**Background**

A university group studies how people talk with humanlike robots. It needs a life-size android head with a soft, moving face and a neck that stands on a laboratory bench. The group will build it for its own experiments and for partner laboratories, about 20 a year. Cost matters as for a middle-priced instrument: small-batch work is acceptable, but any tooling has to pay for itself over those numbers.

**Goals**

- Adult size: at most 235 mm from crown to chin and 200 mm over the ears, with pupils 60 to 65 mm apart.
- 26 separately driven movements of face, eyes and jaw, and a three-axis neck.
- The neck turns at least 60°, nods 25° and tilts 40°, each way. A 60° turn takes at most 0.5 s.
- The eyes look 40° to each side, 25° up and 40° down, and both can aim at a face 0.5 m away.
- A blink takes at most 0.3 s. The brows rise 10 mm, and the front teeth part by 20 mm.
- The head sees from its eyes, hears at its ears and speaks from its mouth, over USB.

**Constraints**

- At most 450 mm high, 220 × 260 mm on the bench, and 5 kg.
- It stands free with the head held in any position. For violent tests it bolts to a bench with M6 threads on a 25 mm grid.
- Drives run from an existing 6 V supply limited to 30 A, and draw about 60 W on average. The controller stands apart.
- Indoor sessions of up to an hour.
- A stop control on the machine cuts every drive and leaves the sensors alive. Releasing it must not restart anything.
- A power failure must not damage the head.
- The face opens for service without cutting the skin or breaking an adhesive bond.

**Design reasoning**

## What the neck has to carry

I allow 1.5 kg for the head, with its centre level with the eyes and 20 mm ahead of the neck. The nod and the tilt then set the loads.

- Nod, 30°, centre 161 mm above the axis: 1.5 × 9.81 × (0.161 sin 30° + 0.020 cos 30°) = 1.4 N m. The bridge and its servo add about 0.1 N m.
- Tilt, 45°, centre 91 mm above the axis: 1.5 × 9.81 × 0.091 × sin 45° = 0.95 N m.
- Turn: inertia only, about 1.5 × 0.09² = 0.012 kg m².

One type of bus servo serves all three axes. It stalls at 5.7 N m, and I count on a third of that, 1.9 N m, for lasting work.

## Main choices

| Question | Chosen | Rejected, and why |
|---|---|---|
| Where do the face drives sit? | In the head, at their levers | In the base, with 26 pull cables through the neck: every nod would change the cable paths and move the face |
| Where is the tilt axis? | 70 mm above the nod axis | At the nod axis: the head's centre would swing 161 × sin 45° = 114 mm sideways instead of 64 mm, and holding the tilt would take 1.7 N m instead of 0.95 N m |
| How do the eyes turn sideways? | One servo each | One shared servo: at 0.5 m each eye must turn in by atan(31/500) = 3.5°, in opposite directions |
| How is the skin held? | Magnets, snap-on anchors, buttoned eyelid strips | Glue to skull and levers: opening the face would break bonds |

## A neck without a brake

The turntable runs on two 6803 bearings, 9.5 mm between centres. The yaw servo hangs below and gives only torque. A pin in an arc groove stops the turn at 75°.

The nod and tilt shafts are 6 mm alloy steel, with a flat for the D-bored hubs. Counting only the 5.2 mm circle that fits between flat and set-screw seat, and all the torque at one end, the shear stress is 16 × 5,700 / (π × 5.2³) = 206 MPa. Hardened and tempered 42CrMo4 yields in shear at about 0.58 × 900 = 520 MPa, so it takes that. Lasting work at 1.9 N m gives 69 MPa, which even doubled at a notch stays under its fatigue limit in torsion, about 300 MPa.

Without power the head sinks onto rubber buffers, which it meets one degree past its working ranges, at 31° and 46°. A brake would add mass to a neck that has only about a fifth of its nod torque spare.

## Twenty-one servos in two plates

Two 3 mm aluminium plates, 48 mm apart, carry 20 micro servos and the jaw servo in cut-outs. Two nano servos ride with the eyes and three on the jaw. That makes 26.

Eleven bell cranks on 4 mm shoulder screws work brows, cheeks, nose and upper lip. The levers of the mouth corners and the lower lip ride directly on their horns. The brow levers reach 45 to 50 mm and swing 15° upward, so the brows rise 12 to 13 mm.

The jaw servo gives 1.07 N m at stall, and its linkage about 1.6 N m at the hinge. At the teeth, 90 mm away, that is 18 N. It drives the left arm only, so a deep web ties both arms together.

## Eyes and eyelids on one line

The eye carrier and all four lids turn on one 3 mm axle, whose line passes through both eye centres, so the lids stay concentric with the eyeballs. An upper lid turns at about 535°/s. Shutting takes 38°, so down and up take 2 × 38 / 535 = 0.14 s.

The skin's eyelids are bonded only to firm silicone strips, which button into the lids.

## A skin that comes off

The skin is soft silicone, 2.2 mm thick on its plain areas, thinned to about 1.4 mm where the jaw stretches it. Eighteen magnet pairs hold it to the shells, and sixteen anchors snap over 4 mm balls on the levers. It opens at a slit in the nape.

## Pieces and processes at 20 a year

| Pieces | Material | Process | What it asks of the shape |
|---|---|---|---|
| Base plate, cable guard | 6061 | Laser-cut | Flat outline, holes finished in a jig |
| Pedestal walls | 6061 | Sawn bar | Plain block, threads in its edges |
| Pedestal top, turntable, harness post, bridge, yoke arms, cheeks, saddle, mouth corner levers | 6061 | Milled | Few set-ups, seats square to faces |
| Covers, frame plates | 5052 | Laser-cut | No bends |
| Spindle, shafts, eye axle | 42CrMo4 | Turned, then milled or ground | Round, with flats or grooves |
| Push rods | Stainless 304 | Laser-cut | Flat, eyes reamed |
| Jaw, the other levers, lids, keel, shells | PA12 | Powder printed | Bearing and pivot bores finished afterwards |
| Eyeballs, teeth | Resin | Printed | Smooth visible faces |
| Skin | Silicone | Poured cold into a printed mould | Vents at chin and ear lobes |
| Anchors, lid strips | Firm silicone | Pressed | Two-plate mould |

Injection tools for 35 different nylon pieces could not be recovered over 20 heads a year. Servos, horns, hubs, bearings, magnets, cameras and sockets are bought.

## Power and cables

All servos stalled together would draw 3 × 8.5 + 10 + 8.5 = 44 A, above the supply's 30 A. Five fused branches divide the load. Each face servo also has a current shunt, because a fuse cannot tell a working micro servo from a jammed one. The controller stops the pulses of a jammed servo.

The stop button opens all five branches. They stay off until the controller sends a start signal. The sensors have their own USB feed. The controller stands apart, on sockets in the rear cover.

The harness is gripped in the pedestal top and again on the turntable, then hangs in a bow for nod and tilt. The tilt servo's cable has 114 mm from clamp to port, of which a full nod takes 94 mm.

## Assembly and service

1. Build turntable, bearings and yaw servo into the pedestal top, and set it on walls and base.
2. Fit nod shaft, yoke arms and bridge.
3. Fill both frame plates, and close them on the keel with its eyes and lids.
4. Add boards, jaw and leads. Lower the head, with the front roll cheek on its saddle, over the tilt servo, push the tilt shaft in from behind and fit the rear cheek.
5. Screw on face and rear shells, draw the skin over, and bond its eyelids to the strips.

For service, unbutton strips and anchors, lift the skin off its magnets and unscrew the face shell.

## Check against the brief

| Target | Verdict |
|---|---|
| Head size, pupils | Met: 211 mm, about 180 mm over the ears, 62 mm |
| 26 movements, three-axis neck | Met |
| Neck ranges | Met: 70°, 30°, 45° each way |
| 60° turn in 0.5 s | Met on paper for a turn by itself: standing free, 2 × √(1.047 / 18) = 0.48 s; bolted down, 60/350 + 0.04 s to speed up and slow down = 0.21 s. Open when a free-standing head also tilts or nods, 1.5 × 0.48 = 0.72 s: the group has to say whether 0.5 s holds there too; if so, the base must be wider and heavier |
| Gaze | Met: 45° sideways, 30° up, 45° down, independent yaw |
| Blink, brows | 0.14 s and 12 mm by linkage; to be tested with the skin on |
| Teeth part by 20 mm | 83 × sin 20° − 33.5 × (1 − cos 20°) = 26 mm by linkage; to be tested with the skin on |
| Sight, hearing, voice | Met: a camera in each eye, a microphone at each ear, a speaker behind the mouth |
| Height, footprint | Met: 406 mm, 194 × 232 mm |
| 5 kg | Met: budget 3.6 kg; the pieces may add up to 4.1 kg |
| Stands free, head held | Met: the head's centre reaches 106 mm out, 1.5 × (106 − 86) = 30 kg mm against 2.1 × 86 = 181 kg mm |
| Bolts to the bench | Met: four M6 holes, 150 × 125 mm apart |
| 6 V, 30 A | Met in ordinary work: a third of the stall current is 44 / 3 = 15 A. If many servos stall at once, the supply's limit holds them back; the voltage then sags, and whether the boards ride that out is to be tested |
| 60 W average, hour-long sessions | To be tested |
| Stop control | Provided for in the circuit; to be tested |
| Power failure | Buffers fitted; to be tested |
| Service without broken bonds | Strips and anchors unbutton, and magnets let go; whether the bonds of all three to the skin outlast the pull is to be tested |
| Cost | Not costed: quotes for 20 heads, moulds included, are needed before release |

Weak spots that remain:

- **Rocking.** About the tilt axis the head's inertia is roughly 1.5 × (0.091² + 0.075²) = 0.021 kg m². A sideways stroke at 1.9 N m throws it with 1.5 × 0.091 × 1.9 / 0.021 = 12.4 N, so the base takes 1.9 + 12.4 × 0.208 = 4.5 N m. The weight resists with 3.6 × 9.81 × 0.086 = 3.0 N m, so without limits a free-standing head rocks, and at stall it can topple. The controller therefore starts and stops tilts at no more than 12 rad/s² and nods at no more than 8 rad/s². A tilt then loads the base with 12 × (0.021 + 1.5 × 0.091 × 0.208) = 0.59 N m, and a nod with 8 × (0.047 + 1.5 × 0.161 × 0.138) = 0.64 N m. Together that is 1.23 N m, and with the head leaning furthest out the weight still has (181 − 30) × 9.81 / 1000 = 1.48 N m in hand. The price is time: from upright, a 45° tilt takes 2 × √(0.785 / 12) = 0.51 s, and a 30° nod as long. Turns are held to 18 rad/s² and 4.4 rad/s. With the head leaning furthest out, its centre is 245 mm above the bench: starting or stopping a turn then loads the base with 1.5 × 0.106 × 18 × 0.245 = 0.70 N m, and the outward pull with 1.5 × 0.106 × 4.4² × 0.245 = 0.75 N m, at right angles to each other, so √(0.70² + 0.75²) = 1.03 N m together. A turn runs together with a tilt or nod only if all of them take 1.5 times as long, which brings the load to (1.23 + 1.03) / 1.5² = 1.00 N m; otherwise they follow one another. A setting lifts the limits, only for work bolted down. The sums leave out how moves made together act on each other. No head goes out until an unbolted one has stayed on its feet through its hardest tilts, nods and turns, singly and together.
- **Yaw bearings.** A tilt at stall puts about 10 N m on the pair, or 10 / 0.0095 = 1,050 N each, slightly above a static rating of about 900 N. This stays open: either the pair moves to 14 mm between centres, for 10 / 0.014 = 710 N, with a longer spindle and a thicker pedestal top, or the controller caps the tilt's torque in bolted-down tests too.
- **Jaw.** One-sided drive leaves some twist between its arms. It has to be worked out at the full 18 N, and the web stiffened if the teeth meet askew.
- **Skin.** It has no mesh, so tearing at the thinned places has to be watched. Their stretch with the jaw fully open must be worked out and tried in repeated cycles; if they tear, they need a mesh or a thicker wall.

design.py (build123d, millimetres) builds the pieces and their assembly, and ends with product, the parts list, where each made piece names the folder of its shop programs. Its other words: bodies: what moves as one, the first standing still; joins: how the copies of a body hold; joints: a tree, each at 0 in the pose drawn; loops: pins that close a linkage; cables: drawn only; order: each copy with the way it comes from, and how far; show: about six seconds of the product at work; slings: cloth or cord fast to two bodies; bends: pressed aside as the other moves; yearly: how many are made in a year; spec: the ratings, loads, sizes and flows of such a product; drives: what moves each axis; tolerances: datums, sizes and fits that matter, by piece. Part 1 of 4:

FILE: design.py
"""Bench android head: silicone skin on a printed skull, 26 face servos and a three-axis neck."""

from bisect import bisect
from collections import namedtuple
from functools import cache
from math import asin, atan2, cos, degrees, exp, hypot, log, pi, radians, sin, sqrt, tan

from build123d import *


# ---------------------------------------------------------------- base and neck
FOOT_D, FOOT_H, FOOT_INSET = 20, 3, 11
BASE_W, BASE_T, BASE_BACK = 194, 6.35, 116
BASE_FRONT = -BASE_BACK
BENCH_BOLTS = [(x, y) for x in (-75, 75) for y in (-62.5, 62.5)]  # M6 on a bench's 25 mm grid, for work above the neck's rated torque
BASE_TOP = FOOT_H + BASE_T
SINK_D = 6.8  # ISO 10642 M3
LEAD_IN = 0.4
PEDESTAL_HALF, PEDESTAL_FRONT, PEDESTAL_BACK = 32, -38, 70
WALL_T, WALL_H, TOP_T, COVER_T = 8, 65, 21, 1.9
WALL_X = PEDESTAL_HALF - WALL_T / 2
WALL_TOP = BASE_TOP + WALL_H
WALL_SCREWS = [(s * WALL_X, y) for s in (1, -1) for y in (PEDESTAL_FRONT + 18, PEDESTAL_BACK - 18)]
COVER_SCREWS = [(s * WALL_X, z) for s in (1, -1) for z in (8, WALL_H + TOP_T - 6)]
# Sockets in the rear cover: x, height, thread
PANEL = {"Power socket": (12, 50, 16), "Control socket": (-14, 20, 12), "USB socket": (14, 20, 12)}
STOP_AT, STOP_HOUSING, STOP_WALL, STOP_THREAD = (-68, -94), (36, 40), 3, 16
STOP_SCREWS = [(STOP_AT[0] + x, STOP_AT[1]) for x in (-22, 22)]
GROMMET_X, GROMMET_Z, GROMMET_HOLE, GROMMET_BORE = {"pitch servo": 4, "stop": -10}, 9, 10, 5
P_CLIP_Y, P_CLIP_W, P_CLIP_T, P_CLIP_REACH = -68, 9, 1, 9
HARNESS_HOLE_Y, HARNESS_HOLE = 59, (26, 12)
BUSH_FLANGE, BUSH_GRIP, BUSH_TAB, BUSH_BARB, BUSH_PLAY = (1.5, 1.2), 8, (10, 1.5), 0.9, 0.1
YAW_BEARING = (17, 26, 5)  # 6803
SPINDLE_SEAT_D, YAW_SEAT_D = YAW_BEARING[0] - 0.03, YAW_BEARING[1] + 0.03  # the spindle slides out of its bearings; their outer rings are bonded
YAW_LIP, YAW_LIP_D, YAW_SPACER, SPINDLE_SPACER_BORE = 2, 23, 4.5, 17.5
SPINDLE_D, SPINDLE_PCD, SPINDLE_PILOT, SPINDLE_STUB = 19.6, 13, (5, 2), 40
DOWEL, DOWEL_PRESS, DOWEL_PLAY, SPINDLE_DOWELS = (2.5, 8), 0.02, 0.03, (60, 300)  # ISO 2338
YAW_PIN, YAW_PIN_R, YAW_GROOVE, YAW_STOP_AT = (4, 12), 20, (4.8, 4), 74  # the pin meets the ends of its groove
MOUNT_T, MOUNT_HALF, MOUNT_Y = 3.04, 23, (-37, 20)
MOUNT_SCREWS = [(s * 18.5, y) for s in (1, -1) for y in (-20, 4)]
TABLE_GAP, TABLE_T, TABLE_HALF, TABLE_FRONT, TABLE_BACK = 2, 7, 16, -31, 38
TABLE_Z = WALL_TOP + TOP_T + TABLE_GAP
POST_X, POST_T, POST_H, POST_EAR = (-1, 29), 14, 49, (35.5, 36)
POST_FRONT = TABLE_BACK - POST_T
POST_EDGE = 2  # chamfer where the harness passes the post's top
POST_SCREWS = [(x, POST_FRONT + 4.5) for x in (5, 23)]
CLAMP_Z, CLAMP_SCREWS, CLAMP_T, CLAMP_H = 30, (2.5, 25.5), 7, 10
MOTOR_CABLE_D, FEED_D, CABLE_D, INLET_WIRE_D = 5, 2.5, 3.5, 3  # 3 x 1 mm2; one core of an AWG 16 twin lead; signal cables; 2.5 mm2
# Side by side in the clamp: width and depth of each cable
HARNESS = {"roll servo": (MOTOR_CABLE_D, MOTOR_CABLE_D), "right face": (FEED_D, 2 * FEED_D), "left face": (FEED_D, 2 * FEED_D), "face bus": (CABLE_D, CABLE_D), "USB": (CABLE_D, CABLE_D)}
CABLE_SQUEEZE = 0.5
GUARD_T, GUARD_SCREWS = 6.35, [(TABLE_BACK - 4, z) for z in (7, 15)]
GUARD_OUTLINE = [(-24, -7), (39, -7), (39, 22), (22, 22), (-24, -1)]
BUFFER_D, BUFFER_H, BUFFER_STUD = 10, 8, 6
PITCH_STOP_AT, ROLL_STOP_AT = 31, 46  # the head meets its buffers one degree past its ranges
NOD_BUFFER_ARM, BACK_BUFFER_ARM, BACK_BUFFER_X, ROLL_BUFFER_ARM = 23, 24, 29.5, 21.5
NECK_SERVO = (18, 34, 30, 24)  # from the axis to the short and the long end, width, thickness
NECK_BOSS, NECK_SLEEVE, NECK_GEAR = (16, 2.5), (10, 33), (20, 4)
COLLET_D, COLLET_Z, COLLET_SLIT = 8, (15, 23), 0.8  # the slit end of the servo's output
COLLAR_D, COLLAR_SLIT, COLLAR_SCREW = 18, 1, (6.2, 3)
NECK_END_HOLES = [(a, b) for a in (-8, 8) for b in (-12, 12)]  # along the shaft, across it
NECK_FACE_HOLES = [(x, y) for x in (-7, 23) for y in (-11, 11)]
NECK_CASE_SCREWS, NECK_CASE_HEAD, NECK_COVER_T = [(x, y) for x in (-14, 30) for y in (-11, 11)], (4, 1.3), 1.5
NECK_CROWN = 2  # rise of the case's arched end over the output
NECK_PORT, NECK_PORT_BOSS = (14, 9), (7, 1.5)  # a bus port in each cover
PITCH_SERVO_X = -4
PITCH_Z = TABLE_Z + TABLE_T + NECK_SERVO[1]
SHAFT_D, SHAFT_FLAT, SHAFT_PLAY = 6, 2.5, 0.04
HUB_FLANGE, HUB_BOSS, HUB_PCD, HUB_SET_Z = (22, 2.5), (12, 11), 17, 8
HUB_THREAD, ARM_BORE = 6.5, SHAFT_D + 0.03
# Each hub has a D-bore. Its set screw stands in a shallow seat opposite the shaft's flat and presses the two flats together
SET_SEAT, SET_SEAT_W = 2.7, 6
NOD_STOP_D, NOD_STOP_T, NOD_STOP_LUG, NOD_STOP_SCREW, NOD_STOP_PAD = 16, 7.94, 12.5, 8, (11, 5)
YOKE_HALF, ARM_T, ARM_W, ARM_TOP = 49, 9, 28, 30
BRIDGE_HALF = YOKE_HALF - ARM_T
ARM_SCREWS = [(-8, 23), (8, 23)]
BRIDGE_UNDER, NOTCH_HALF, NOTCH_TOP, BRIDGE_FLOOR = 16, 23, 31, 5
BRIDGE_SLOPE, BRIDGE_BLEND = 60, 10
BRIDGE_POCKET, BRIDGE_POCKET_DEPTH = [(18, 36), (33, 36), (23, 53), (18, 53)], 3
ROLL_RISE, ROLL_Y = NOTCH_TOP + BRIDGE_FLOOR + NECK_SERVO[1], 2
ROLL_GAP = 1  # only the front hub lies against the roll servo; the gap at the rear one takes up the scatter of the bought lengths
ROLL_ENDS = (-NECK_SLEEVE[1] / 2 - HUB_BOSS[1], COLLET_Z[1] + ROLL_GAP + HUB_BOSS[1])  # the roll cheeks, from the servo's middle
CHEEK_T, CHEEK_W = 5, 24
PITCH_SHAFT, ROLL_SHAFT = 2 * YOKE_HALF + 1, ROLL_ENDS[1] - ROLL_ENDS[0] + 2 * CHEEK_T
HEAD_LEAN = -4
NECK_Y, NECK_Z = 72, -91  # where the roll and yaw axes cross, in the head's sizes

# ---------------------------------------------------------------- the sculpt
# Head sizes count from the point midway between the eye centres: x to the side, y back, z up.
EYE_X, EYE_R = 31, 13
LID_IN, LID_OUT = 13.9, 14.9
SOCKET_R, EYELID_R, EYELID_BLEND = 15.55, 16.5, 1  # inside and outside of the skin's eyelids
# Each eyelid is bonded to a silicone strip, which hooks over the edge of its lid and is buttoned into it
STRIP_W, STRIP_LAND, STRIP_HOOK = 14, 16, 3  # width; degrees that it lies on the lid, and degrees past the edge
STRIP_STUD_AT, STRIP_STUD = (9, 15), (1.8, 2.5, 1.2)  # degrees from the edge and to each side; neck, barb and length
EYELID_PAD = (15, 20, -1)  # width, height and middle of the patch where the skin lies on the strips
SKIN, SHELL = 2.2, 2  # walls
# The skin is thinner on its inside where the jaw stretches it, in the form of FLESH
THIN_SKIN = [(22, -74, 7, 8, 0, 0.8), (48, -68, 9, 14, 0, 0.8)]
CROWN_Z, CHIN_Z = 107, -104
NAPE_FULL = 0.6  # fullness of the back below the ears
# z, half width, y of the front, y of the widest line, y of the back, fullness of the front
HEAD_ROWS = [
    (CHIN_Z, 0, -4, -4, -4, 0),
    (-101, 18, -15, 2, 22, 0),
    (-95, 31, -19, 14, 50, -0.1),
    (-86, 43.5, -21, 28, 80, -0.1),
    (-74, 55, -22.5, 39, 110, 0),
    (-58, 63, -24, 47, 131, 0.15),
    (-40, 68.5, -23, 52, 143, 0.45),
    (-20, 72, -21, 58, 152, 0.6),
    (0, 74.5, -20, 67, 158, 0.6),
    (20, 76, -21.5, 75, 162, 0.6),
    (45, 77.5, -20, 81, 163, 0.45),
    (60, 75, -16, 82, 160, 0.35),
    (75, 66, -8, 80, 152, 0.25),
    (87, 53.5, 3, 77, 140, 0.15),
    (98, 37, 19, 73, 121, 0.1),
    (104, 21, 37, 70, 100, 0),
    (CROWN_Z, 0, 67, 67, 67, 0),
]
# Soft swellings (+) and hollows (-) of one side: x, z, half width, half height, slant, height
FLESH = [
    (28, 1, 18, 11, 0, -4.2),  # eye socket
    (16, -1, 8, 10, 0, -3.2),  # beside the bridge of the nose
    (29, 19, 20, 8, 0, 0.5),  # brow ridge
    (36, -25, 17, 16, 20, 2.6),  # cheek
    (29, -45, 8, 15, 30, 1.3),  # fold beside the mouth
    (62, 22, 10, 18, 0, -2),  # temple
    (0, -91, 15, 9, 0, 1.5),  # chin
]
CREASES = [
    (0, -79, 14, 4, 0, -0.25),  # under the lip
    (0, -54, 3, 5, 0, -0.4),  # philtrum
    (5, -55, 3, 6, 0, 0.3),  # its ridge
    (23, -62.5, 4, 4, 0, -0.8),  # dimple at the mouth corner
    (20, -37, 3, 7, 0, -0.4),  # round the wing of the nose
    (31, -8.5, 11, 2.6, 3, 0.9),  # roll of the lower eyelid
    (28, -14, 12, 3, -10, -0.4),  # tear trough
    (33, 9, 13, 4, 3, 0.9),  # fold of the upper eyelid
]
NOSE_DROOP = 2.5  # the tip hangs so much lower than its sides
# z, height over the face, half width
NOSE_ROWS = [(-53, 0, 9), (-48, 0.5, 9), (-45, 3.5, 9), (-42, 9.5, 10), (-38, 14.5, 11), (-33, 16.5, 11.5), (-26, 14, 12), (-15, 8.5, 11.5), (-5, 4, 9.5), (4, 1.4, 9), (14, 0.5, 11), (26, 0, 12)]
WING = (10, -36, 8, 5.6, 8)  # wing of the nose: x, z, half width, half height, height
NOSTRIL_AT, NOSTRIL, NOSTRIL_SLANT = (8, -31, -41.5), (4.2, 2.4), 35
MOUTH_Z, MOUTH_HALF, SMILE, MOUTH_GAP = -64.5, 21, 2, 1
UPPER_LIP, LOWER_LIP = (5.6, 4.2), (9, 4.4)  # height, and how far it stands out
# Outline of the eye opening about the eye's centre, from the inner corner over the top and back
EYE_TOP = [(-13, -2.6), (-9, 1.2), (-4, 3.4), (2, 4), (8, 3.2), (13, 1.4)]
EYE_BOTTOM = [(13, 1.4), (10, -2.8), (5, -5.4), (-1, -6), (-7, -4.8), (-13, -2.6)]
CROWN_MARK_Z, CROWN_MARK_D = 105.5, 16
NECK_EDGE = [(14, -112), (30, -99), (46, -86), (64, -74), (95, -67), (125, -60), (160, -42)]  # side view of the skin's hem
NAPE_SLIT_TOP = 40  # the skin opens here to go over the skull
EAR_AT, EAR_FLARE, EAR_LEAN = (70.2, 62, -21), 30, 5
EAR_PLACE = Pos(EAR_AT) * Rot(0, EAR_LEAN, 0) * Rot(0, 0, -EAR_FLARE)
# Outline of the ear about EAR_AT (back, up), and how much rim it has there
EAR_EDGE = [(-7, 0, 0.2), (-7, 10, 0.2), (-6, 21, 0.7), (1, 30, 1), (11, 34, 1), (21, 33, 1), (28, 26, 1), (30, 14, 1), (29, 2, 1), (25, -9, 0.8), (20, -18, 0.4), (11, -22, 0.1), (1, -22, 0), (-6, -17, 0), (-8, -8, 0.1)]
# Rings from the root, over the rim, into the bowl: share of the outline, height where it has no rim, height at the full rim
EAR_RINGS = [(0.45, -16, -16), (0.62, -8, -8), (0.74, -3.5, -3.5), (0.9, -1.8, -1.6), (0.99, 0, 0.4), (1, 1.6, 2.8), (0.95, 3, 4.6), (0.87, 3.5, 4.2), (0.82, 3.6, 2), (0.74, 3.7, 1.4), (0.64, 3.8, 3), (0.54, 3.6, 3), (0.44, 2, 0.5), (0.34, -1, -2.5), (0.15, -3.5, -3.5)]
EAR_BOWL, EAR_CANAL, EAR_CANAL_D = (9, -1), (1.7, -21), 3
# x, z and height of the eyebrow along its length
BROW_LINE = [(13, 16.6, 2), (16, 17.6, 5), (22, 19.2, 6), (29, 20.8, 6), (36, 21.6, 5.6), (42, 20.8, 4), (47, 19.2, 2.4), (50, 17.8, 0.8)]
BROW_T, LASH_T, LASH_LENGTH = 0.5, 0.6, 2
# Magnets under the skin: radians round from the middle of the face, z
MAGNET_D, MAGNET_T, SKIN_MAGNET_T, MAGNET_SINK, MAGNET_BOSS = 6, 1.5, 1, 0.6, (9, 3.2)  # each skin magnet stands into a pocket of the skull
FACE_MAGNETS = [(0.45, 58), (1.1, 30), (1.15, -36), (0, 3), (0.85, -2), (0.38, -18.5)]
REAR_MAGNETS, CHIN_MAGNETS = [(2.1, -42), (2.88, -31), (3.02, 12)], [(0, -95)]
SHELL_AT = SKIN + 0.1  # depth of the skull under the surface

# ---------------------------------------------------------------- inside the head, all of it
FRAME_X, FRAME_T, FRAME_TOP = 24, 3.04, 66
FRAME_OUT = FRAME_X + FRAME_T
FRAME_OUTLINE = [(-8, -17), (-8, -29), (0, -53.5), (24, -56), (40, -70), (104, -70), (118, -57), (139, -12), (141, 42), (131, FRAME_TOP), (14, FRAME_TOP), (-1, 55), (-1, 38), (10, 28), (10, -17)]
EYE_NOTCH_R = 33
SPACERS, SPACER_D = [(48, 2), (132, 26)], 6
SADDLE_Z, SADDLE_T, SADDLE_WINDOW = -65.5, 9, (22, 28)
SADDLE_SIDE_SCREWS, SADDLE_END_SCREWS, SADDLE_DOWELS, SADDLE_DOWEL_DEPTH = (-10, 10), (-7, 7), (-20, 20), 5.2
KEEL_SCREWS, DECK_SCREWS, NAPE_SCREWS = [(4, 43), (4, 51), (-2.5, -22.5)], [(26, 62), (122, 62)], [(126, -26), (126, -17)]
KEEL_HALF, KEEL_BOSS, AXLE_SCREW_Y = 2.5, 4, 7
KEEL_OUTLINE = [(0, 54), (0, 40), (-5, 20), (-5, -14), (-6, -19), (-6, -43), (3, -56), (3, -61), (15, -61), (15, -55), (3.6, -36), (3.6, 14), (8, 40), (8, 54)]
PALATE_Z, PALATE_SCREWS = -61, (6, 12)
SPEAKER_Y, SPEAKER_Z, SPEAKER = 26, -63, (20, 3.5)
DECK_T, DECK_Y, BOARD_BOSS = 2.5, (16, 130), 3
SERVO_BOARD, BOARD_T, SERVO_BOARD_AT = (38, 70), 1.6, (23, 75)
SERVO_BOARD_HOLES = [(x, y) for x in (-15, 15) for y in (-31, 31)]
SOCKET_PITCH = 6
SERVO_SOCKETS = [(x, SOCKET_PITCH * (k - 3.5)) for x in (-13.5, 13.5) for k in range(8)]
SERVO_BOARD_INLET, SERVO_BOARD_BUS = (0, 20), [(0, -30), (0, -24)]
POWER_BOARD, POWER_BOARD_Y, POWER_BOARD_LIFT = (44, 90), 12, 4
POWER_BOARD_HOLES = [(x, y) for x in (-18, 18) for y in (-41, 41)]
# The pitch servo's mated plug ends 12 behind its grommet, so that the cores can gather.
POWER_PLUGS = {"pitch servo": (GROMMET_X["pitch servo"], -15.7), "yaw servo": (14.3, 16), "roll servo": (-14.3, 16), "face bus": (0, 16), "right face": (-4.5, 26.5), "left face": (4.5, 26.5), "stop": (GROMMET_X["stop"], -33), "control": (-12.7, 30), "inlet": (0, 38)}
INLET_PINS, INLET_HOLE = [(POWER_PLUGS["inlet"][0] + x, POWER_PLUGS["inlet"][1]) for x in (-3.6, 3.6)], 4.5  # XT60
USB_HUB, USB_HUB_Y, USB_HUB_HOLES = (36, 18, 5), 27, (-15, 15)
NAPE_Y = 115  # the first cable in the nape bar's fork
FEED_Y = NAPE_Y + 1.5 * CABLE_D + FEED_D
NAPE_CABLES = {"USB": (0, NAPE_Y), "face bus": (0, NAPE_Y + CABLE_D), "right face": (-FEED_D / 2, FEED_Y), "left face": (FEED_D / 2, FEED_Y)}
SHELL_SPLIT, SHELL_LAP, SHELL_HEM, SHELL_SEAT_T = 83, 3, -52, 2.5
FACE_BOSSES = [(14, 0, 47), (-14, 0, 47), (0, -6, -21.5)]  # seats of the shell screws
REAR_BOSSES = [(s * 10, y, z) for s in (1, -1) for y, z in ((DECK_Y[1] + 6, 63), (133, -21.5))]
EYE_WINDOW = [(8, -14), (49, -14), (49, 7), (55, 13), (54, 42), (8, 40)]
MOUTH_WINDOW = [(-50, -70), (50, -70), (50, -23), (28, -23), (6, -27), (-6, -27), (-28, -23), (-50, -23)]

# Servos stand on the underside of their ears, output up, the long end toward +x.
Servo = namedtuple("Servo", "name length width end below ear_t ear_length holes hole_d top boss spline_d spline_top screw_d horn_t horn_face horn_r peak speed")
MICRO = Servo("Micro servo", 23, 12.2, 6, 16, 2.5, 32.5, [(-8.5, 0), (19.5, 0)], 2.3, 6.5, 9.7, 4.8, 14, 2, 4, 15.5, 10, 0.25, 600)
NANO = Servo("Nano servo", 20, 8, 4.5, 12.5, 1.5, 28, [(-6.5, 0), (17.5, 0)], 2, 4, 4.5, 3.9, 7.5, 2, 4, 9, 7, 0.15, 850)
LARGE = Servo("Jaw servo", 40, 20, 10, 26, 2.5, 54, [(x, y) for x in (-14, 34) for y in (-5, 5)], 3.5, 10, 12, 5.9, 17, 3, 6, 19.5, 14, 1.07, 300)
NECK_PEAK, NECK_SPEED = 5.7, 350
ROD_T, ROD_W, ROD_EYE, PIN_D, PIN_PLAY = 1.21, 3.2, 5.6, 3, 0.04
PIN_SHORT, PIN_LONG, PIN_THREAD, PIN_PILOT, PIN_HEAD = 1.5, 3, 4, 1.6, (4.6, 1.3)
PIVOT_D, PIVOT_BORE, PIVOT_L, ROCKER_L, LEVER_HUB_D, END_PLAY = 3.96, 4, 12, 8, 8, 0.2
BALL_D, BALL_DEPTH, STUD_L = 4, SKIN + 3, 6
ANCHOR_D, ANCHOR_DEPTH, BOND = 8, SKIN - 0.6, 0.05  # an anchor is bonded into a seat in the skin; thickness of the adhesive

# A linkage seen from the side. Angles count from +y toward +z. face: 1 outside the frame plate, -1 inside; sides: 1 is the head's left.
Link = namedtuple("Link", "servo face sides pivot crank rod horn body swing pad shim", defaults=[None, 0])
LINKS = {
    "upper lid": Link(MICRO, -1, (1, -1), (0, 0), (10, 115), (64, 45), 102, 180, (-20, 38)),
    "lower lid": Link(MICRO, -1, (1, -1), (0, 0), (10, 235), (48, -35), 235, 345, (-15, 25)),
    "inner brow": Link(MICRO, -1, (1, -1), (34, 22), (16, -60), (80, 10), 280, 90, (-15, 9), (17, 21)),
    "outer brow": Link(MICRO, 1, (1, -1), (41, 29), (16, -75), (64, 0), 90, 0, (-15.5, 9.5), (46, 23.5)),
    "cheek": Link(MICRO, 1, (1, -1), (14, -44), (9, -70), (56, 35), 305, 165, (-11, 2), (39, -33)),
    "nose": Link(MICRO, -1, (1, -1), (17, -34), (9, -50), (64, 15), 285, 0, (-6, 2), (15, -35), 0.5),  # the shim lifts its rod over the lower lid's horn
    "upper lip": Link(MICRO, -1, (1, -1), (7, -50), (10, -70), (96, 2), 270, 90, (-12, 2), (12, -53.5)),
    "lip centre": Link(MICRO, -1, (1,), (-3, -43), (12, -90), (80, 15.5), 105, 45, (-14, 3), (0, -53.5)),
    "eye pitch": Link(MICRO, -1, (-1,), (0, 0), (10, 110), (80, 25), 110, 90, (-30, 45)),
    "jaw": Link(LARGE, 1, (1,), (66, -32), (24, 100), (48, 40), 310, 195, (0, 20)),
}
LEVER_KNEES = {"inner brow": (21, 10, 26), "outer brow": (40, 14, 32), "cheek": (31, 4, -39), "nose": (20, 4, -35), "upper lip": (20, 0, -51)}
SIDES = {1: "Left", -1: "Right"}
# Each mouth corner lever rides on one horn; a rod from a second horn lifts its tail.
CORNER_PIN, CORNER_TAIL, CORNER_PAD_X, CORNER_T, TAIL_PILOT = (48, -62), 32, 32, 5, 1.8
STUD_SLANT = 30  # the ball stud stands square to the skin
# Two forks on the frame plate guide the lever, so that its pin is only sheared.
GUIDE_AT, GUIDE_FORKS, GUIDE_SCREWS, FORK_W, FORK_PLAY = (42, -63), (-15.5, 15.5), (-4.5, 4.5), 6, 0.3
GUIDE_HALF, GUIDE_T, GUIDE_FLOOR, FORK_TOP, FORK_CHEEK = 4, 6, 2.5, 9, 2
CORNER_PULL = Link(MICRO, 1, (1, -1), CORNER_PIN, (0, 0), (0, 0), 270, 180, (-30, 20))
CORNER_LIFT = Link(MICRO, 1, (1, -1), CORNER_PIN, (CORNER_TAIL, 0), (64, 80), 350, 180, (-8, 36))  # the corners go down with the jaw
# Lids: sector that the shell covers, and x of the hub. An eye is shut when its two lids have closed 38 degrees between them.
# They carry the skin's eyelids, and open with the gaze as the eyes look up or down.
LIDS = {"upper lid": ((110, 161), (11, 14.6)), "lower lid": ((206, 242), (7.2, 10.8))}
LID_HUB_D, AXLE_HALF, AXLE_GROOVE_X, AXLE_GROOVE_W = 6.4, 16.5, 14.7, 0.7
E_CLIP = (2.3, 6, 0.6)  # DIN 6799
CARRIER_BAR = (12, 10, 15, -8.5, -2.5)  # half width, y from and to, z from and to
CARRIER_SCREWS, CARRIER_DOWELS, NYLON_PRESS = (-3.5, 3.5), (-9, 9), 0.05  # two dowels centre both eyes in their lids
EYE_BACK, EYE_BORE, EYE_SEAT, IRIS_D, IRIS_Y, PUPIL_D = 4, 22, -5.3, 14.6, -10.2, 3
CAMERA, GIMBAL_T = (6, 6), 2
YAW_ROD, YAW_CRANK, YAW_FACE_Z = (22, 75), 165, 3
EYE_PIN, EYE_SHELF, STEM_D, STEM_T = 8, -6.8, 5.8, 3
STEM_FOOT, STEM_TOP = EYE_SHELF + END_PLAY, EYE_SHELF + EYE_PIN - END_PLAY
JAW_X, JAW_ARM_T, JAW_BEARING = FRAME_OUT + LARGE.horn_face + PIN_SHORT, 6, (4, 9, 4)  # 684
# Each bearing lies against a shoulder in its hub, and the pivot screw's head keeps it there with a little end play.
JAW_HUB_D, JAW_SEAT_D, JAW_SHOULDER_D, JAW_END_PLAY = 18, JAW_BEARING[1] + 0.03, 7.6, 0.1
JAW_POST_D, JAW_POST_GAP, JAW_PIVOT_L = 8, 0.5, 6
JAW_SEAT_X = JAW_X - JAW_POST_GAP + JAW_PIVOT_L - JAW_END_PLAY - JAW_BEARING[2]
JAW_FLOOR, JAW_FLOOR_T, JAW_RIM = -70.5, 2.5, -67.6  # teeth and tongue lie on the floor, inside a thick rim
JAW_BACK = [(JAW_X + JAW_ARM_T, 38), (15, 38), (13, 21.2)]  # it clears the front roll cheek
JAW_FLOOR_OUTLINE = [(11, -12), (28, -6), (43, 17), (JAW_X + JAW_ARM_T, 25), *JAW_BACK]
JAW_WELL = [(18, -20), (18, 2), (12, 12), (6, 18.3)]
JAW_RAMP = [(-20, JAW_RIM), (-20, JAW_FLOOR), (-3, JAW_FLOOR), (21, JAW_RIM)]  # room for the corner levers to go down with the mouth shut
# The servo drives the left arm only, so arms and web make one deep beam from pivot to pivot.
JAW_ARM = [(59, -27), (73, -36), (53, -67), (38, -77), (22, -77), (22, -61)]
JAW_WEB, JAW_WEB_Z = [(5, -5), (5, 16.5), (7, 18.5), (15.4, 18.5), (15.4, 27.9), (JAW_X + JAW_ARM_T, 27.9), *JAW_BACK], -80
JAW_WINDOW = [(56, -41), (61, -45), (49, -63), (34, -61)]  # lightens the idle arm
JAW_FRONT = [(JAW_X + JAW_ARM_T, 0), (JAW_X + JAW_ARM_T, -64), (50, -72), (30, -90)]  # it stays inside the skin and the chin shell
# Lower lip servos on the jaw: x of the ears, y and z of the axis, x and z of the pad
LOWER_LIP_SIDE, LOWER_LIP_CENTRE, PADDLE_T = (20, 8, -78, (11, -78)), (7, -2, -87.5, (0, -77.5)), 3
CHIN_SCREWS, CHIN_TOP, CHIN_SEAT_T = [(s * 22, -5.5, -78) for s in (1, -1)], -74, 2
TONGUE_Y, TONGUE_STUDS, TONGUE_STUD_D = 6, (-4, 5), 3
BITE_Z, TEETH_FRONT, TEETH_ARCH_R, TOOTH_PITCH, TEETH = -65.5, -17, 17, 20, 8

# The face servos' flat leads stand on edge in combs, so that they cannot sag toward the rods: low lanes pass under the linkages, the high lane over them.
LEAD_D, LEAD_PITCH, LEAD_EXIT = 1.2, 2.1, 4.5  # a lead leaves its servo's end so far above the bottom
LEAD_ROOM = LEAD_D + 0.2  # a cut-out is so much longer than its servo, whose lead goes through folded against the case
COMB_TOP = 2.7
LEAD_SLOT = [(0.55, -1.8), (0.55, 1.7), (0.35, 1.9), (0.35, 2.3), (0.6, COMB_TOP), (0.6, 2 * COMB_TOP)]  # half a slot, about the middle wire; it pinches the lead 0.1
CLIP_T, CLIP_HOLE, CLIP_PLAY, CLIP_BASE, CLIP_PRONG, CLIP_BARB = 3, (4.2, 3.2), 0.1, (5.8, 5, 1.2), (1, 3.6), 0.5
Comb = namedtuple("Comb", "name high slots")  # high: of the lead's middle over the frame plate
LOW_CLIP, HIGH_CLIP = Comb("Low lead clip", 7, 2), Comb("High lead clip", 24.3, 5)
OUTER_LANE, INNER_LANE, HIGH_LANE = FRAME_OUT + LOW_CLIP.high, FRAME_X - LOW_CLIP.high, FRAME_OUT + HIGH_CLIP.high
Clip = namedtuple("Clip", "comb face at run sides", defaults=[(1, -1)])  # run: the way its leads go
CLIPS = {
    "eye": Clip(HIGH_CLIP, 1, (54.2, 6.8), 55),
    "front top": Clip(HIGH_CLIP, 1, (60, 52.5), 85),
    "jaw": Clip(HIGH_CLIP, 1, (108.5, -9), 60),
    "rear": Clip(HIGH_CLIP, 1, (119, 16), 105),
    "rear top": Clip(HIGH_CLIP, 1, (91, 52), 120),
    "nose": Clip(LOW_CLIP, 1, (77, -25.8), 5),
    "lip": Clip(LOW_CLIP, 1, (110, -19), 40),
    "brow": Clip(LOW_CLIP, 1, (131, 42), 95),
    "eye pitch": Clip(LOW_CLIP, 1, (60.5, 30), 90, (-1,)),
    "corner": Clip(LOW_CLIP, -1, (61.5, -43), 75),
    "cheek": Clip(LOW_CLIP, -1, (56.1, 0), 125),
    "inner front top": Clip(LOW_CLIP, -1, (57.8, 45), 85),
    "lift": Clip(LOW_CLIP, -1, (96, 13), 75),
    "inner rear top": Clip(LOW_CLIP, -1, (107, 50), 115),
}
JAW_WEB_GRIP, JAW_ARM_GRIP, JAW_GRIP_L = ((32.5, 34, -76.2), (0.7, 1, 0.25)), ((66.3, -52.7), 57), 26  # place, and the way the leads run
EYE_GRIP_X = 48.5


# ---------------------------------------------------------------- features that many pieces share
X, Y, Z = Vector(1, 0, 0), Vector(0, 1, 0), Vector(0, 0, 1)
FROM_BASE = (Align.CENTER, Align.CENTER, Align.MIN)


def polar(start, length, angle):
    return (start[0] + length * cos(radians(angle)), start[1] + length * sin(radians(angle)))


def bearing_of(angle):
    """The direction of an angle of the side view."""
    return Vector(0, *polar((0, 0), 1, angle))


def bolt_circle(d, count):
    return [polar((0, 0), d / 2, 360 * k / count) for k in range(count)]


def crank_pin(link):
    return polar(link.pivot, *link.crank)


def horn_pin(link):
    return polar(crank_pin(link), *link.rod)


def servo_axis(link):
    return polar(horn_pin(link), -link.servo.horn_r, link.horn)


def off_plate(link, distance):
    """x at that distance from the face of the frame plate that the linkage is on."""
    return FRAME_OUT + distance if link.face > 0 else FRAME_X - distance


def pad_plane(pad, depth):
    return skin_plane(face_turn(*pad), pad[1], depth)


def both(shape):
    return [shape, shape.mirror(Plane.YZ)]


def symmetric(half):
    return half + [(-x, y) for x, y in half[::-1]]


def handed(part, side):
    return part if side > 0 else mirror(part, Plane.YZ)


def block(x0, x1, y0, y1, z0, z1, mode=Mode.ADD):
    with Locations(((x0 + x1) / 2, (y0 + y1) / 2, (z0 + z1) / 2)):
        Box(abs(x1 - x0), abs(y1 - y0), abs(z1 - z0), mode=mode)


def pegs(starts, way, d, length, mode=Mode.ADD):
    with Locations(*[Plane(start, z_dir=way) for start in starts]):
        Cylinder(d / 2, length, align=FROM_BASE, mode=mode)


def holes(starts, way, d, depth):
    pegs(starts, way, d, depth, Mode.SUBTRACT)


def boss_x(at, d, x0, x1, mode=Mode.ADD):
    pegs([(min(x0, x1), *at)], X, d, abs(x1 - x0), mode)


PITCH = {2: 0.4, 2.5: 0.45, 3: 0.5, 4: 0.7}


def tapped(starts, way, d, depth):
    """Blind threads, drilled three pitches deeper."""
    holes(starts, way, d, depth)
    holes(starts, way, d - PITCH[d], depth + 3 * PITCH[d])


def dowel_holes(starts, way, depth):
    """Blind holes for pressed dowels: reamed 1 past the dowel, drilled 1 deeper."""
    holes(starts, way, DOWEL[0] - DOWEL_PRESS, depth + 1)
    holes(starts, way, DOWEL[0] - 0.2, depth + 2)


def countersunk(starts, way, d, head, depth):
    holes(starts, way, d, depth)
    with Locations(*[Plane(start, z_dir=way) for start in starts]):
        Cone(head / 2, d / 2, (head - d) / 2, align=FROM_BASE, mode=Mode.SUBTRACT)


def level(points, z):
    return [(x, y, z) for x, y in points]


def prism(plane, outline, amount, radius=0):
    with BuildPart() as part:
        with BuildSketch(plane) as view:
            Polygon(*outline, align=None)
            if radius:
                fillet(view.vertices(), radius)
        extrude(amount=amount, dir=plane.z_dir)
    return part.part


def slab(outline, x0, x1, radius=0):
    """A side view (y, z) drawn out from x0 to x1."""
    return prism(Plane.YZ.offset(min(x0, x1)), outline, abs(x1 - x0), radius)


def taper(a, b, wide_a, wide_b):
    """Outline of a web that narrows from a to b."""
    across = degrees(atan2(b[1] - a[1], b[0] - a[0])) + 90
    return [polar(a, wide_a / 2, across), polar(a, -wide_a / 2, across), polar(b, -wide_b / 2, across), polar(b, wide_b / 2, across)]


def blade(sections):
    """A bar through upright sections: centre, width, height."""
    return Solid.make_loft([Wire.make_rect(w, h, Plane(tuple(at), x_dir=X, z_dir=Y)) for at, w, h in sections], ruled=True)


def turned(profile):
    """A half section (r, z) revolved about z."""
    with BuildPart() as part:
        with BuildSketch(Plane.XZ):
            Polygon(*profile, align=None)
        revolve(axis=Axis.Z)
    return part.part


def ring(bore, outside, width):
    return turned([(bore / 2, 0), (outside / 2, 0), (outside / 2, width), (bore / 2, width)])


def comb_plane(at, run, up):
    """A comb's place: leads run along its y, and go into their slots from its z."""
    return Plane(at, x_dir=run.cross(up), z_dir=up)


def slot_x(slot, count):
    return (slot - (count - 1) / 2) * LEAD_PITCH


def comb_blank(count, length, below):
    half = count * LEAD_PITCH / 2 + 0.6
    return prism(Plane.XZ.offset(-length / 2), symmetric([(half, -below), (half, COMB_TOP)]), length)


def lead_slots(count, length):
    with BuildPart() as slots:
        with BuildSketch(Plane.XZ):
            with GridLocations(LEAD_PITCH, 0, count, 1):
                Polygon(*symmetric(LEAD_SLOT), align=None)
        extrude(amount=length / 2, both=True)
    return slots.part


# ---------------------------------------------------------------- the head's surface
def curve(knots, values):
    """A fair (natural cubic) curve through the values, as a function."""
    n, h = len(knots), [b - a for a, b in zip(knots, knots[1:])]
    lean, pull, bend = [0] * n, [0] * n, [0] * n
    for i in range(1, n - 1):
        stiff = 2 * (h[i - 1] + h[i]) - h[i - 1] * lean[i - 1]
        kink = (values[i + 1] - values[i]) / h[i] - (values[i] - values[i - 1]) / h[i - 1]
        lean[i], pull[i] = h[i] / stiff, (6 * kink - h[i - 1] * pull[i - 1]) / stiff
    for i in range(n - 2, 0, -1):
        bend[i] = pull[i] - lean[i] * bend[i + 1]

    def at(s):
        i = min(max(bisect(knots, s) - 1, 0), n - 2)
        b = min(max((s - knots[i]) / h[i], 0), 1)
        a = 1 - b
        return a * values[i] + b * values[i + 1] + ((a**3 - a) * bend[i] + (b**3 - b) * bend[i + 1]) * h[i] ** 2 / 6

    return at


def latitude(z):
    return asin((2 * z - CROWN_Z - CHIN_Z) / (CROWN_Z - CHIN_Z))


HEAD_CURVES = [curve([latitude(row[0]) for row in HEAD_ROWS], [row[k] for row in HEAD_ROWS]) for k in range(1, 6)]
NOSE_CURVES = [curve([row[0] for row in NOSE_ROWS], [row[k] for row in NOSE_ROWS]) for k in (1, 2)]


@cache
def head_row(z):
    return [c(latitude(z)) for c in HEAD_CURVES]


def swell(features, x, z):
    """Height of a list of swellings, with their mirror images."""
    total = 0
    for x0, z0, wide, high, slant, height in features:
        c, s = cos(radians(slant)), sin(radians(slant))
        for u in (x - x0, -x - x0):
            total += height * exp(-(((u * c + (z - z0) * s) / wide) ** 2) - (((z - z0) * c - u * s) / high) ** 2)
    return total


def nose_ridge(x, z):
    height, wide = (c(z - NOSE_DROOP * (1 - exp(-((x / 8) ** 2)))) for c in NOSE_CURVES)
    return max(height, 0) * exp(-(abs(x / wide) ** 2.3))


def nose(x, z):
    x0, z0, wide, high, height = WING
    wing = height * exp(-(hypot((abs(x) - x0) / wide, (z - z0) / (high if z < z0 else 1.5 * high)) ** 4))
    return (nose_ridge(x, z) ** 4 + wing**4) ** 0.25


def mouth_line(x):
    return MOUTH_Z + SMILE * sin(min(abs(x) / MOUTH_HALF, 1.3) * pi / 2.6) ** 2


def lips(x, z):
    over, across = z - mouth_line(x), exp(-(abs(x / (0.82 * MOUTH_HALF)) ** 3))
    high, out = UPPER_LIP if over > 0 else LOWER_LIP
    high *= (0.45 + 0.55 * across) * (1 - 0.16 * exp(-((x / 3) ** 2)) if over > 0 else 1)
    u = abs(over) / high
    if over > 0:
        return out * across * (0.2 + 0.8 * sin(u * pi / 2) if u < 1 else exp(0.15 - hypot(0.15, (over - high) / 9)))
    return out * across * (1 - 0.8 * exp(-6 * u)) * exp(-((u / 1.1) ** 3))


def head_point(turn, z, fine=False):
    """A point of the head, turn radians round from the middle of the face. Fine adds nose, lips and eyelids."""
    half, front, widest, back, full = head_row(z)
    x = half * sin(turn)
    ahead = 1 / (1 + exp(-8 * cos(turn)))
    y = widest - cos(turn) * (ahead * (widest - front) * sqrt(1 + full * sin(turn) ** 2) + (1 - ahead) * (back - widest) * sqrt(1 + NAPE_FULL * sin(turn) ** 2 / (1 + exp(z / 20 + 1))))
    y -= ahead**2 * swell(FLESH, x, z) * min(half / 25, 1)
    if fine and cos(turn) > 0:
        y -= swell(CREASES, x, z) + nose(x, z) + lips(x, z)
        off = hypot(abs(x) - EYE_X, z) / EYELID_R
        eyelid = -EYELID_R * (sqrt(1 - off**2) if off < 0.8 else (1 - 0.8 * off) / 0.6)
        if off < 1.6:
            y -= EYELID_BLEND * log(1 + exp((y - eyelid) / EYELID_BLEND))
    return Vector(x, y, z)


def head_normal(turn, z):
    round_it = head_point(turn + 0.01, z) - head_point(turn - 0.01, z)
    return round_it.cross(head_point(turn, z + 0.01) - head_point(turn, z - 0.01)).normalized()


def under(turn, z, depth):
    """The point that lies so deep under the head's plain surface."""
    return head_point(turn, z) - head_normal(turn, z) * depth


def face_turn(x, z):
    return asin(x / head_row(z)[0])


def skin_plane(turn, z, depth):
    """A plane so deep under the surface that looks into the head."""
    return Plane(under(turn, z, depth), z_dir=-head_normal(turn, z))


def stations(first, last, step):
    """Places from first to last, each step(place) from the one before."""
    out = [first]
    while out[-1] < last:
        out.append(out[-1] + step(out[-1]))
    return [first + (v - first) * (last - first) / (out[-1] - first) for v in out]


def head_net(depth, thinning):
    """Rings of points from chin to crown, and the turns at which they lie: close together over the face, and further apart for the plain surfaces beneath it."""
    if depth:
        turns = stations(0, pi, lambda t: 0.09 + 0.07 * t)
        lats = stations(-1.45, 1.5, lambda a: 0.065 + 0.05 * max(a - 0.3, 0))
    else:
        turns = stations(0, pi, lambda t: min(0.02 + 0.02 * t + 0.25 * max(t - 0.7, 0), 0.25))
        lats = stations(-1.53, 1.54, lambda a: min(0.0125 + 0.2 * max(a - 0.14, -0.86 - a, 0), 0.08))
    turns = [-t for t in turns[:0:-1]] + turns[:-1]
    heights = [(CROWN_Z + CHIN_Z + (CROWN_Z - CHIN_Z) * sin(a)) / 2 for a in lats]
    rings = [[under(t, z, depth - swell(thinning, head_point(t, z).X, z) / (1 + exp(-8 * cos(t)))) if depth else head_point(t, z, True) for t in turns] for z in heights]
    for end in (0, -1):
        level = sum(p.Z for p in rings[end]) / len(turns)
        rings[end] = [Vector(p.X, p.Y, level) for p in rings[end]]
    return rings, [*turns, pi]


def lofted(rings, spacing):
    return Solid.make_loft([Wire([Edge.make_spline(ring, periodic=True, parameters=list(spacing))]) for ring in rings])


@cache
def head_form(depth=0):
    """The head as one solid, or what lies so deep inside it."""
    return lofted(*head_net(depth, THIN_SKIN if depth == SKIN else []))


def ear_net():
    y0, z0 = EAR_BOWL
    profile = [curve(range(len(EAR_RINGS)), column) for column in zip(*EAR_RINGS)]
    rings = [[c(k / 3) for c in profile] for k in range(3 * len(EAR_RINGS) - 2)]
    return [[(EAR_PLACE * Pos(low + (high - low) * rim, y0 + (y - y0) * share, z0 + (z - z0) * share)).position for y, z, rim in EAR_EDGE] for share, low, high in rings]


def on_face(x, z):
    return head_point(face_turn(x, z), z, True)


def eye_opening():
    """A funnel from the eye's centre through the edges of the eyelids."""
    centre = Vector(EYE_X, 0, 0)
    edges = [[on_face(EYE_X + x, z) - centre for x, z in edge] for edge in (EYE_TOP, EYE_BOTTOM)]
    return Solid.make_loft([Wire([Edge.make_spline([centre + p * (y / p.Y) for p in edge]) for edge in edges]) for y in (-6, -20)], ruled=True)


def mouth_opening():
    xs = [MOUTH_HALF * k / 6 for k in range(-6, 7)]
    with BuildPart() as slit:
        with BuildSketch(Plane.XZ.offset(10)):
            with BuildLine():
                upper, lower = (Spline([(x, mouth_line(x) + s * MOUTH_GAP / 2) for x in xs]) for s in (1, -1))
                for end, way in ((0, -1), (1, 1)):
                    ThreePointArc(upper @ end, (way * (MOUTH_HALF + MOUTH_GAP / 2), mouth_line(MOUTH_HALF)), lower @ end)
                add([upper, lower])
            make_face()
        extrude(amount=25)
    return slit.part


def neck_opening(rise=0):
    with BuildPart() as part:
        with BuildSketch(Plane.YZ):
            with BuildLine():
                hem = Spline([(y, z + rise) for y, z in NECK_EDGE])
                Polyline(hem @ 1, (NECK_EDGE[-1][0], CHIN_Z - 40), (NECK_EDGE[0][0], CHIN_Z - 40), hem @ 0)
            make_face()
        extrude(amount=80, both=True)
    return part.part


@cache
def sculpt():
    """The whole outside of the head: the master that the skin's mould is taken from."""
    with BuildPart() as head:
        add(head_form())
        add(both(lofted(ear_net(), range(len(EAR_EDGE) + 1))))
        add(both(nostril()), mode=Mode.SUBTRACT)
    return head.part


def nostril():
    with BuildPart() as part:
        with BuildSketch():
            Ellipse(*NOSTRIL)
            split(bisect_by=Plane.XZ, keep=Keep.BOTTOM)
        revolve(axis=Axis.X)
    return Pos(NOSTRIL_AT) * Rot(0, 0, NOSTRIL_SLANT) * part.part


def eye_sockets():
    """The insides of the eyelids."""
    with BuildPart() as socket:
        Sphere(SOCKET_R, rotation=(0, 0, 90))
    return [Pos(x, 0, 0) * socket.part for x in (EYE_X, -EYE_X)]


@cache
def skin_room():
    """The room inside the skin, less the patches behind the eyelids."""
    wide, high, z = EYELID_PAD
    with BuildPart() as room:
        add(head_form(SKIN))
        with BuildSketch(Plane.XZ):
            with Locations((EYE_X, z), (-EYE_X, z)):
                RectangleRounded(wide, high, 5)
        extrude(amount=2 * EYELID_R, mode=Mode.SUBTRACT)
    return room.part


# ---------------------------------------------------------------- skin and skull
def magnet_planes(magnets, depth):
    return [skin_plane(s * turn, z, depth) for turn, z in magnets for s in ((1, -1) if turn else (1,))]


def magnet_pockets(magnets, depth, length, d=MAGNET_D + 0.1):
    return [Solid.make_cylinder(d / 2, length, plane) for plane in magnet_planes(magnets, depth)]


def magnet_seats(magnets):
    """Bosses inside a shell, with pockets whose walls take the skin's drag."""
    d, deep = MAGNET_BOSS
    add(magnet_pockets(magnets, SHELL_AT + 1.4, deep - 1.4, d))
    add(magnet_pockets(magnets, SHELL_AT - 1, MAGNET_SINK + MAGNET_T + 1, MAGNET_D + 0.3), mode=Mode.SUBTRACT)


def skin_pads():
    """x and z of every anchor."""
    pads = [link.pad for link in LINKS.values() if link.pad] + [corner_pad(), LOWER_LIP_SIDE[3], LOWER_LIP_CENTRE[3]]
    return sorted({(s * x, z) for x, z in pads for s in (1, -1)})


def skin_openings():
    """What the mould's jacket forms in the skin: eyes, mouth, ear canals, the slit at the nape and the mark of the plug in the crown."""
    with BuildPart() as slit:
        block(-0.5, 0.5, 110, 170, CHIN_Z, NAPE_SLIT_TOP)
        pegs([(0, 110, NAPE_SLIT_TOP)], Y, 4, 60)
    canals = [Solid.make_cylinder(EAR_CANAL_D / 2, 8, plane) for plane in magnet_planes([EAR_CANAL], -4)]
    mark = skin_plane(0, CROWN_MARK_Z, -2) * ring(CROWN_MARK_D - 1.6, CROWN_MARK_D, 2.8)
    return [mouth_opening(), *both(eye_opening()), *canals, slit.part, mark]


def skin_pockets():
    """What the core forms: the insides of the eyelids and the seats of the magnets and anchors."""
    seats = [Solid.make_cylinder(ANCHOR_D / 2 + BOND, 3, pad_plane(pad, ANCHOR_DEPTH)) for pad in skin_pads()]
    return eye_sockets() + seats + magnet_pockets(FACE_MAGNETS + REAR_MAGNETS + CHIN_MAGNETS, SHELL_AT + MAGNET_SINK - SKIN_MAGNET_T, 3)


def make_skin():
    # One wall of soft platinum silicone, Shore 00-30, tinted through, poured into a printed mould and cured cold
    with BuildPart() as skin:
        add(sculpt())
        add(skin_room(), mode=Mode.SUBTRACT)
        add(neck_opening(), mode=Mode.SUBTRACT)
        add(skin_openings(), mode=Mode.SUBTRACT)
        add(skin_pockets(), mode=Mode.SUBTRACT)
    return skin.part


def make_skin_anchor():
    # Shore A 70; the socket snaps over a lever's ball
    r, ball = ANCHOR_D / 2, BALL_DEPTH - ANCHOR_DEPTH
    with BuildPart() as anchor:
        add(turned([(0, 0), (r, 0), (r - 0.1, ball + 2.2), (1.7, ball + 2.2), (1.35, ball + 1.85), (1.35, ball), (0, ball)]))
        with Locations((0, 0, ball)):
            Sphere(BALL_D / 2, mode=Mode.SUBTRACT)
    return anchor.part


def make_eyebrow(side):
    along = [curve(range(len(BROW_LINE)), column) for column in zip(*BROW_LINE)]
    sections = []
    for x, z, high in ([c(k / 2) for c in along] for k in range(2 * len(BROW_LINE) - 1)):
        low, mid, top = (on_face(x, z + s * high / 2) for s in (-1, 0, 1))
        crest = [low - Y * 0.2, mid - Y * BROW_T, top - Y * 0.2]
        sections.append(Wire([Edge.make_spline([low, mid, top]), Edge.make_line(top, crest[2]), Edge.make_spline(crest[::-1]), Edge.make_line(crest[0], low)]))
    with BuildPart() as brow:
        add(Solid.make_loft(sections))
    return handed(brow.part, side)


def make_eyelashes(side):
    edge = Edge.make_spline([(x, 0, z) for x, z in EYE_TOP])
    sections = []
    for k in range(1, 17):
        at = edge @ (k / 16)
        low, top = (on_face(EYE_X + at.X, at.Z + rise) for rise in (0.15, 0.15 + LASH_T + k / 32))
        tip = top - Y * LASH_LENGTH * (0.3 + 0.7 * sin(pi * k / 20))
        sections.append(Wire.make_polygon([low, top, tip, tip - Z * 0.3]))
    with BuildPart() as lashes:
        add(Solid.make_loft(sections))
    return handed(lashes.part, side)


def shell_room(bosses, way, d=8):
    """The room inside the skull, less the bosses that run from their seats out to the wall."""
    with BuildPart() as room:
        add(head_form(SHELL_AT + SHELL))
        holes(bosses, way, d, 40)
    return room.part


def shell_screw_holes(bosses, way, d=3.3, head=6, floor=SHELL_SEAT_T):
    holes(bosses, way, d, 40)
    holes([Vector(seat) + way * floor for seat in bosses], way, head, 40)


def between(y0, y1):
    return Solid.make_box(200, y1 - y0, 260, Plane((-100, y0, -130)))

def make_face_shell():
    with BuildPart() as shell:
        add(head_form(SHELL_AT) & between(-40, SHELL_SPLIT))
        add(head_form(SHELL_AT + SHELL / 2 + 0.1) & between(SHELL_SPLIT - 2, SHELL_SPLIT + SHELL_LAP))
        add(shell_room(FACE_BOSSES, -Y), mode=Mode.SUBTRACT)
        block(-90, 90, -40, 100, -130, SHELL_HEM, Mode.SUBTRACT)
        add([*both(prism(Plane.XZ.offset(-25), EYE_WINDOW, 65, 6)), prism(Plane.XZ.offset(-30), MOUTH_WINDOW, 70, 6)], mode=Mode.SUBTRACT)
        shell_screw_holes(FACE_BOSSES, -Y)
        magnet_seats(FACE_MAGNETS)
        add(magnet_pockets([EAR_CANAL], 0, 8), mode=Mode.SUBTRACT)
    return shell.part


def make_rear_shell():
    with BuildPart() as shell:
        add(head_form(SHELL_AT) & between(SHELL_SPLIT + 0.4, 180))
        add(head_form(SHELL_AT + SHELL / 2 - 0.15) & between(SHELL_SPLIT - 2, SHELL_SPLIT + SHELL_LAP + 0.4), mode=Mode.SUBTRACT)
        add(shell_room(REAR_BOSSES, Y), mode=Mode.SUBTRACT)
        add(slab([(70, -130), (70, SHELL_HEM), (125, SHELL_HEM), (170, -30), (170, -130)], -90, 90), mode=Mode.SUBTRACT)
        shell_screw_holes(REAR_BOSSES, Y)
        magnet_seats(REAR_MAGNETS)
    return shell.part


def make_chin_shell():
    with BuildPart() as shell:
        add(head_form(SHELL_AT) & slab([(-40, CHIN_TOP), (36, CHIN_TOP), (36, -86), (20, -99), (10, -115), (-40, -115)], -90, 90))
        add(shell_room(CHIN_SCREWS, -Y, 7), mode=Mode.SUBTRACT)
        add(prism(Plane.XZ, [(-17, -60), (17, -60), (17, -89), (-17, -89)], 40, 4), mode=Mode.SUBTRACT)  # the lip paddles work here
        add(prism(Plane.XY.offset(-115), [(-17, 6), (17, 6), (17, 50), (-17, 50)], 25, 6), mode=Mode.SUBTRACT)  # clears the neck
        shell_screw_holes(CHIN_SCREWS, -Y, 2.5, 4.8, CHIN_SEAT_T)
        magnet_seats(CHIN_MAGNETS)
    return shell.part


# ---------------------------------------------------------------- base and neck
def power_board_posts():
    return [(x, y + POWER_BOARD_Y) for x, y in POWER_BOARD_HOLES]


def base_threads():
    return power_board_posts() + STOP_SCREWS + [(GROMMET_X["pitch servo"] - P_CLIP_REACH, P_CLIP_Y)]


def make_base_plate():
    with BuildPart() as base:
        add(prism(Plane.XY, [(-BASE_W / 2, BASE_FRONT), (BASE_W / 2, BASE_FRONT), (BASE_W / 2, BASE_BACK), (-BASE_W / 2, BASE_BACK)], BASE_T, 2))
        countersunk(level(WALL_SCREWS, 0), Z, 3.4, SINK_D, BASE_T)
        holes(level(base_threads(), 0), Z, 3, BASE_T)
        holes(level(BENCH_BOLTS, 0), Z, 6.6, BASE_T)
    return base.part


def make_stop_housing():
    """Holds the stop button upright on a front corner of the base; its rim clamps the button's cable."""
    d, high = STOP_HOUSING
    ears = [(x - STOP_AT[0], 0, 0) for x, _ in STOP_SCREWS]
    with BuildPart() as housing:
        pegs([(0, 0, 0)], Z, d, high)
        fillet(housing.edges().sort_by(Axis.Z)[-1], 2)
        with BuildSketch():
            SlotCenterPoint((0, 0), ears[1], 9)
        extrude(amount=STOP_WALL)
        holes([(0, 0, 0)], Z, d - 2 * STOP_WALL, high - STOP_WALL)
        holes([(0, 0, 0)], Z, STOP_THREAD + 0.3, high)
        holes(ears, Z, 3.4, STOP_WALL)
        block(-GROMMET_BORE / 2, GROMMET_BORE / 2, 0, d, 0, GROMMET_BORE - CABLE_SQUEEZE, Mode.SUBTRACT)
    return housing.part


def wall_threads():
    """Start, direction and depth of each M3 thread in a pedestal wall."""
    ends = [((0, y, COVER_SCREWS[0][1]), way, 7) for y, way in ((PEDESTAL_FRONT, Y), (PEDESTAL_BACK, -Y))]
    return ends + [((0, y, z), way, 9) for _, y in WALL_SCREWS[:2] for z, way in ((0, Z), (WALL_H, -Z))]


def make_pedestal_wall():
    with BuildPart() as wall:
        block(-WALL_T / 2, WALL_T / 2, PEDESTAL_FRONT, PEDESTAL_BACK, 0, WALL_H)
        for start, way, depth in wall_threads():
            tapped([start], way, 3, depth)
    return wall.part


def top_cover_threads():
    return [((x, y, z - WALL_H), way) for x, z in COVER_SCREWS if z > WALL_H for y, way in ((PEDESTAL_FRONT, Y), (PEDESTAL_BACK, -Y))]


def make_pedestal_top():
    with BuildPart() as top:
        block(-PEDESTAL_HALF, PEDESTAL_HALF, PEDESTAL_FRONT, PEDESTAL_BACK, 0, TOP_T)
        countersunk([(0, 0, 0)], Z, YAW_SEAT_D, YAW_SEAT_D + 2 * LEAD_IN, TOP_T - YAW_LIP)  # seat of two 6803 bearings
        holes([(0, 0, 0)], Z, YAW_LIP_D, TOP_T)
        with BuildSketch():
            with Locations((0, HARNESS_HOLE_Y)):
                SlotOverall(*HARNESS_HOLE)
        extrude(amount=TOP_T, mode=Mode.SUBTRACT)
        with BuildSketch(Plane.XY.offset(TOP_T)):
            with BuildLine(mode=Mode.PRIVATE):
                track = CenterArc((0, 0), YAW_PIN_R, 90 - YAW_STOP_AT, 2 * YAW_STOP_AT)
            SlotArc(track, YAW_GROOVE[0])
        extrude(amount=-YAW_GROOVE[1], mode=Mode.SUBTRACT)
        with Locations(*level(WALL_SCREWS, TOP_T)):
            CounterBoreHole(1.7, 3, 3)
        tapped(level(MOUNT_SCREWS, 0), Z, 3, 7)
        for start, way in top_cover_threads():
            tapped([start], way, 3, 7)
    return top.part


def cover(cutouts):
    with BuildPart() as plate:
        block(-PEDESTAL_HALF, PEDESTAL_HALF, 0.5, WALL_H + TOP_T, 0, COVER_T)
        fillet(plate.edges().filter_by(Axis.Z), 1)
        holes(level(COVER_SCREWS, 0), Z, 3.6, COVER_T)
        for x, z, d in cutouts:
            holes([(x, z, 0)], Z, d, COVER_T)
    return plate.part


def make_front_cover():
    half = 0.35 * GROMMET_HOLE
    with BuildPart() as plate:
        add(cover([(x, GROMMET_Z, GROMMET_HOLE) for x in GROMMET_X.values()]))
        for x in GROMMET_X.values():  # the cables come out with their plugs on
            block(x - half, x + half, 0, GROMMET_Z, 0, COVER_T, Mode.SUBTRACT)
    return plate.part


def make_rear_cover():
    return cover([(x, z, d + 0.2) for x, z, d in PANEL.values()])


def over_yaw_servo(places):
    """Places on the servo's cover, seen from above; it hangs with its collet down and its long end forward."""
    return [(-y, -x) for x, y in places]


def yaw_servo_screws():
    return over_yaw_servo(NECK_FACE_HOLES)


def make_yaw_servo_plate():
    with BuildPart() as plate:
        block(-MOUNT_HALF, MOUNT_HALF, *MOUNT_Y, 0, MOUNT_T)
        fillet(plate.edges().filter_by(Axis.Z), 3)
        for spots, (d, _) in (([(0, 0)], NECK_BOSS), (NECK_CASE_SCREWS, NECK_CASE_HEAD), ([NECK_PORT], NECK_PORT_BOSS)):
            holes(level(over_yaw_servo(spots), 0), Z, d + 0.8, MOUNT_T)
        holes(level(MOUNT_SCREWS, 0), Z, 3.6, MOUNT_T)
        countersunk(level(yaw_servo_screws(), MOUNT_T), -Z, 3.4, SINK_D, MOUNT_T)
    return plate.part


def make_bearing_spacer():
    return ring(YAW_LIP_D, YAW_BEARING[1] - 0.2, YAW_SPACER)


def make_spindle_spacer():
    return ring(SPINDLE_SPACER_BORE, SPINDLE_D, YAW_SPACER)


SPINDLE_SHOULDER = -TABLE_GAP - YAW_LIP
SPINDLE_GROOVE = SPINDLE_SHOULDER - 2 * YAW_BEARING[2] - YAW_SPACER
CIRCLIP, CIRCLIP_GROOVE_W = (16.2, 19.7, 1.2), 1.3  # snap ring SW 17, without lugs
SPINDLE_END = SPINDLE_GROOVE - 2.6
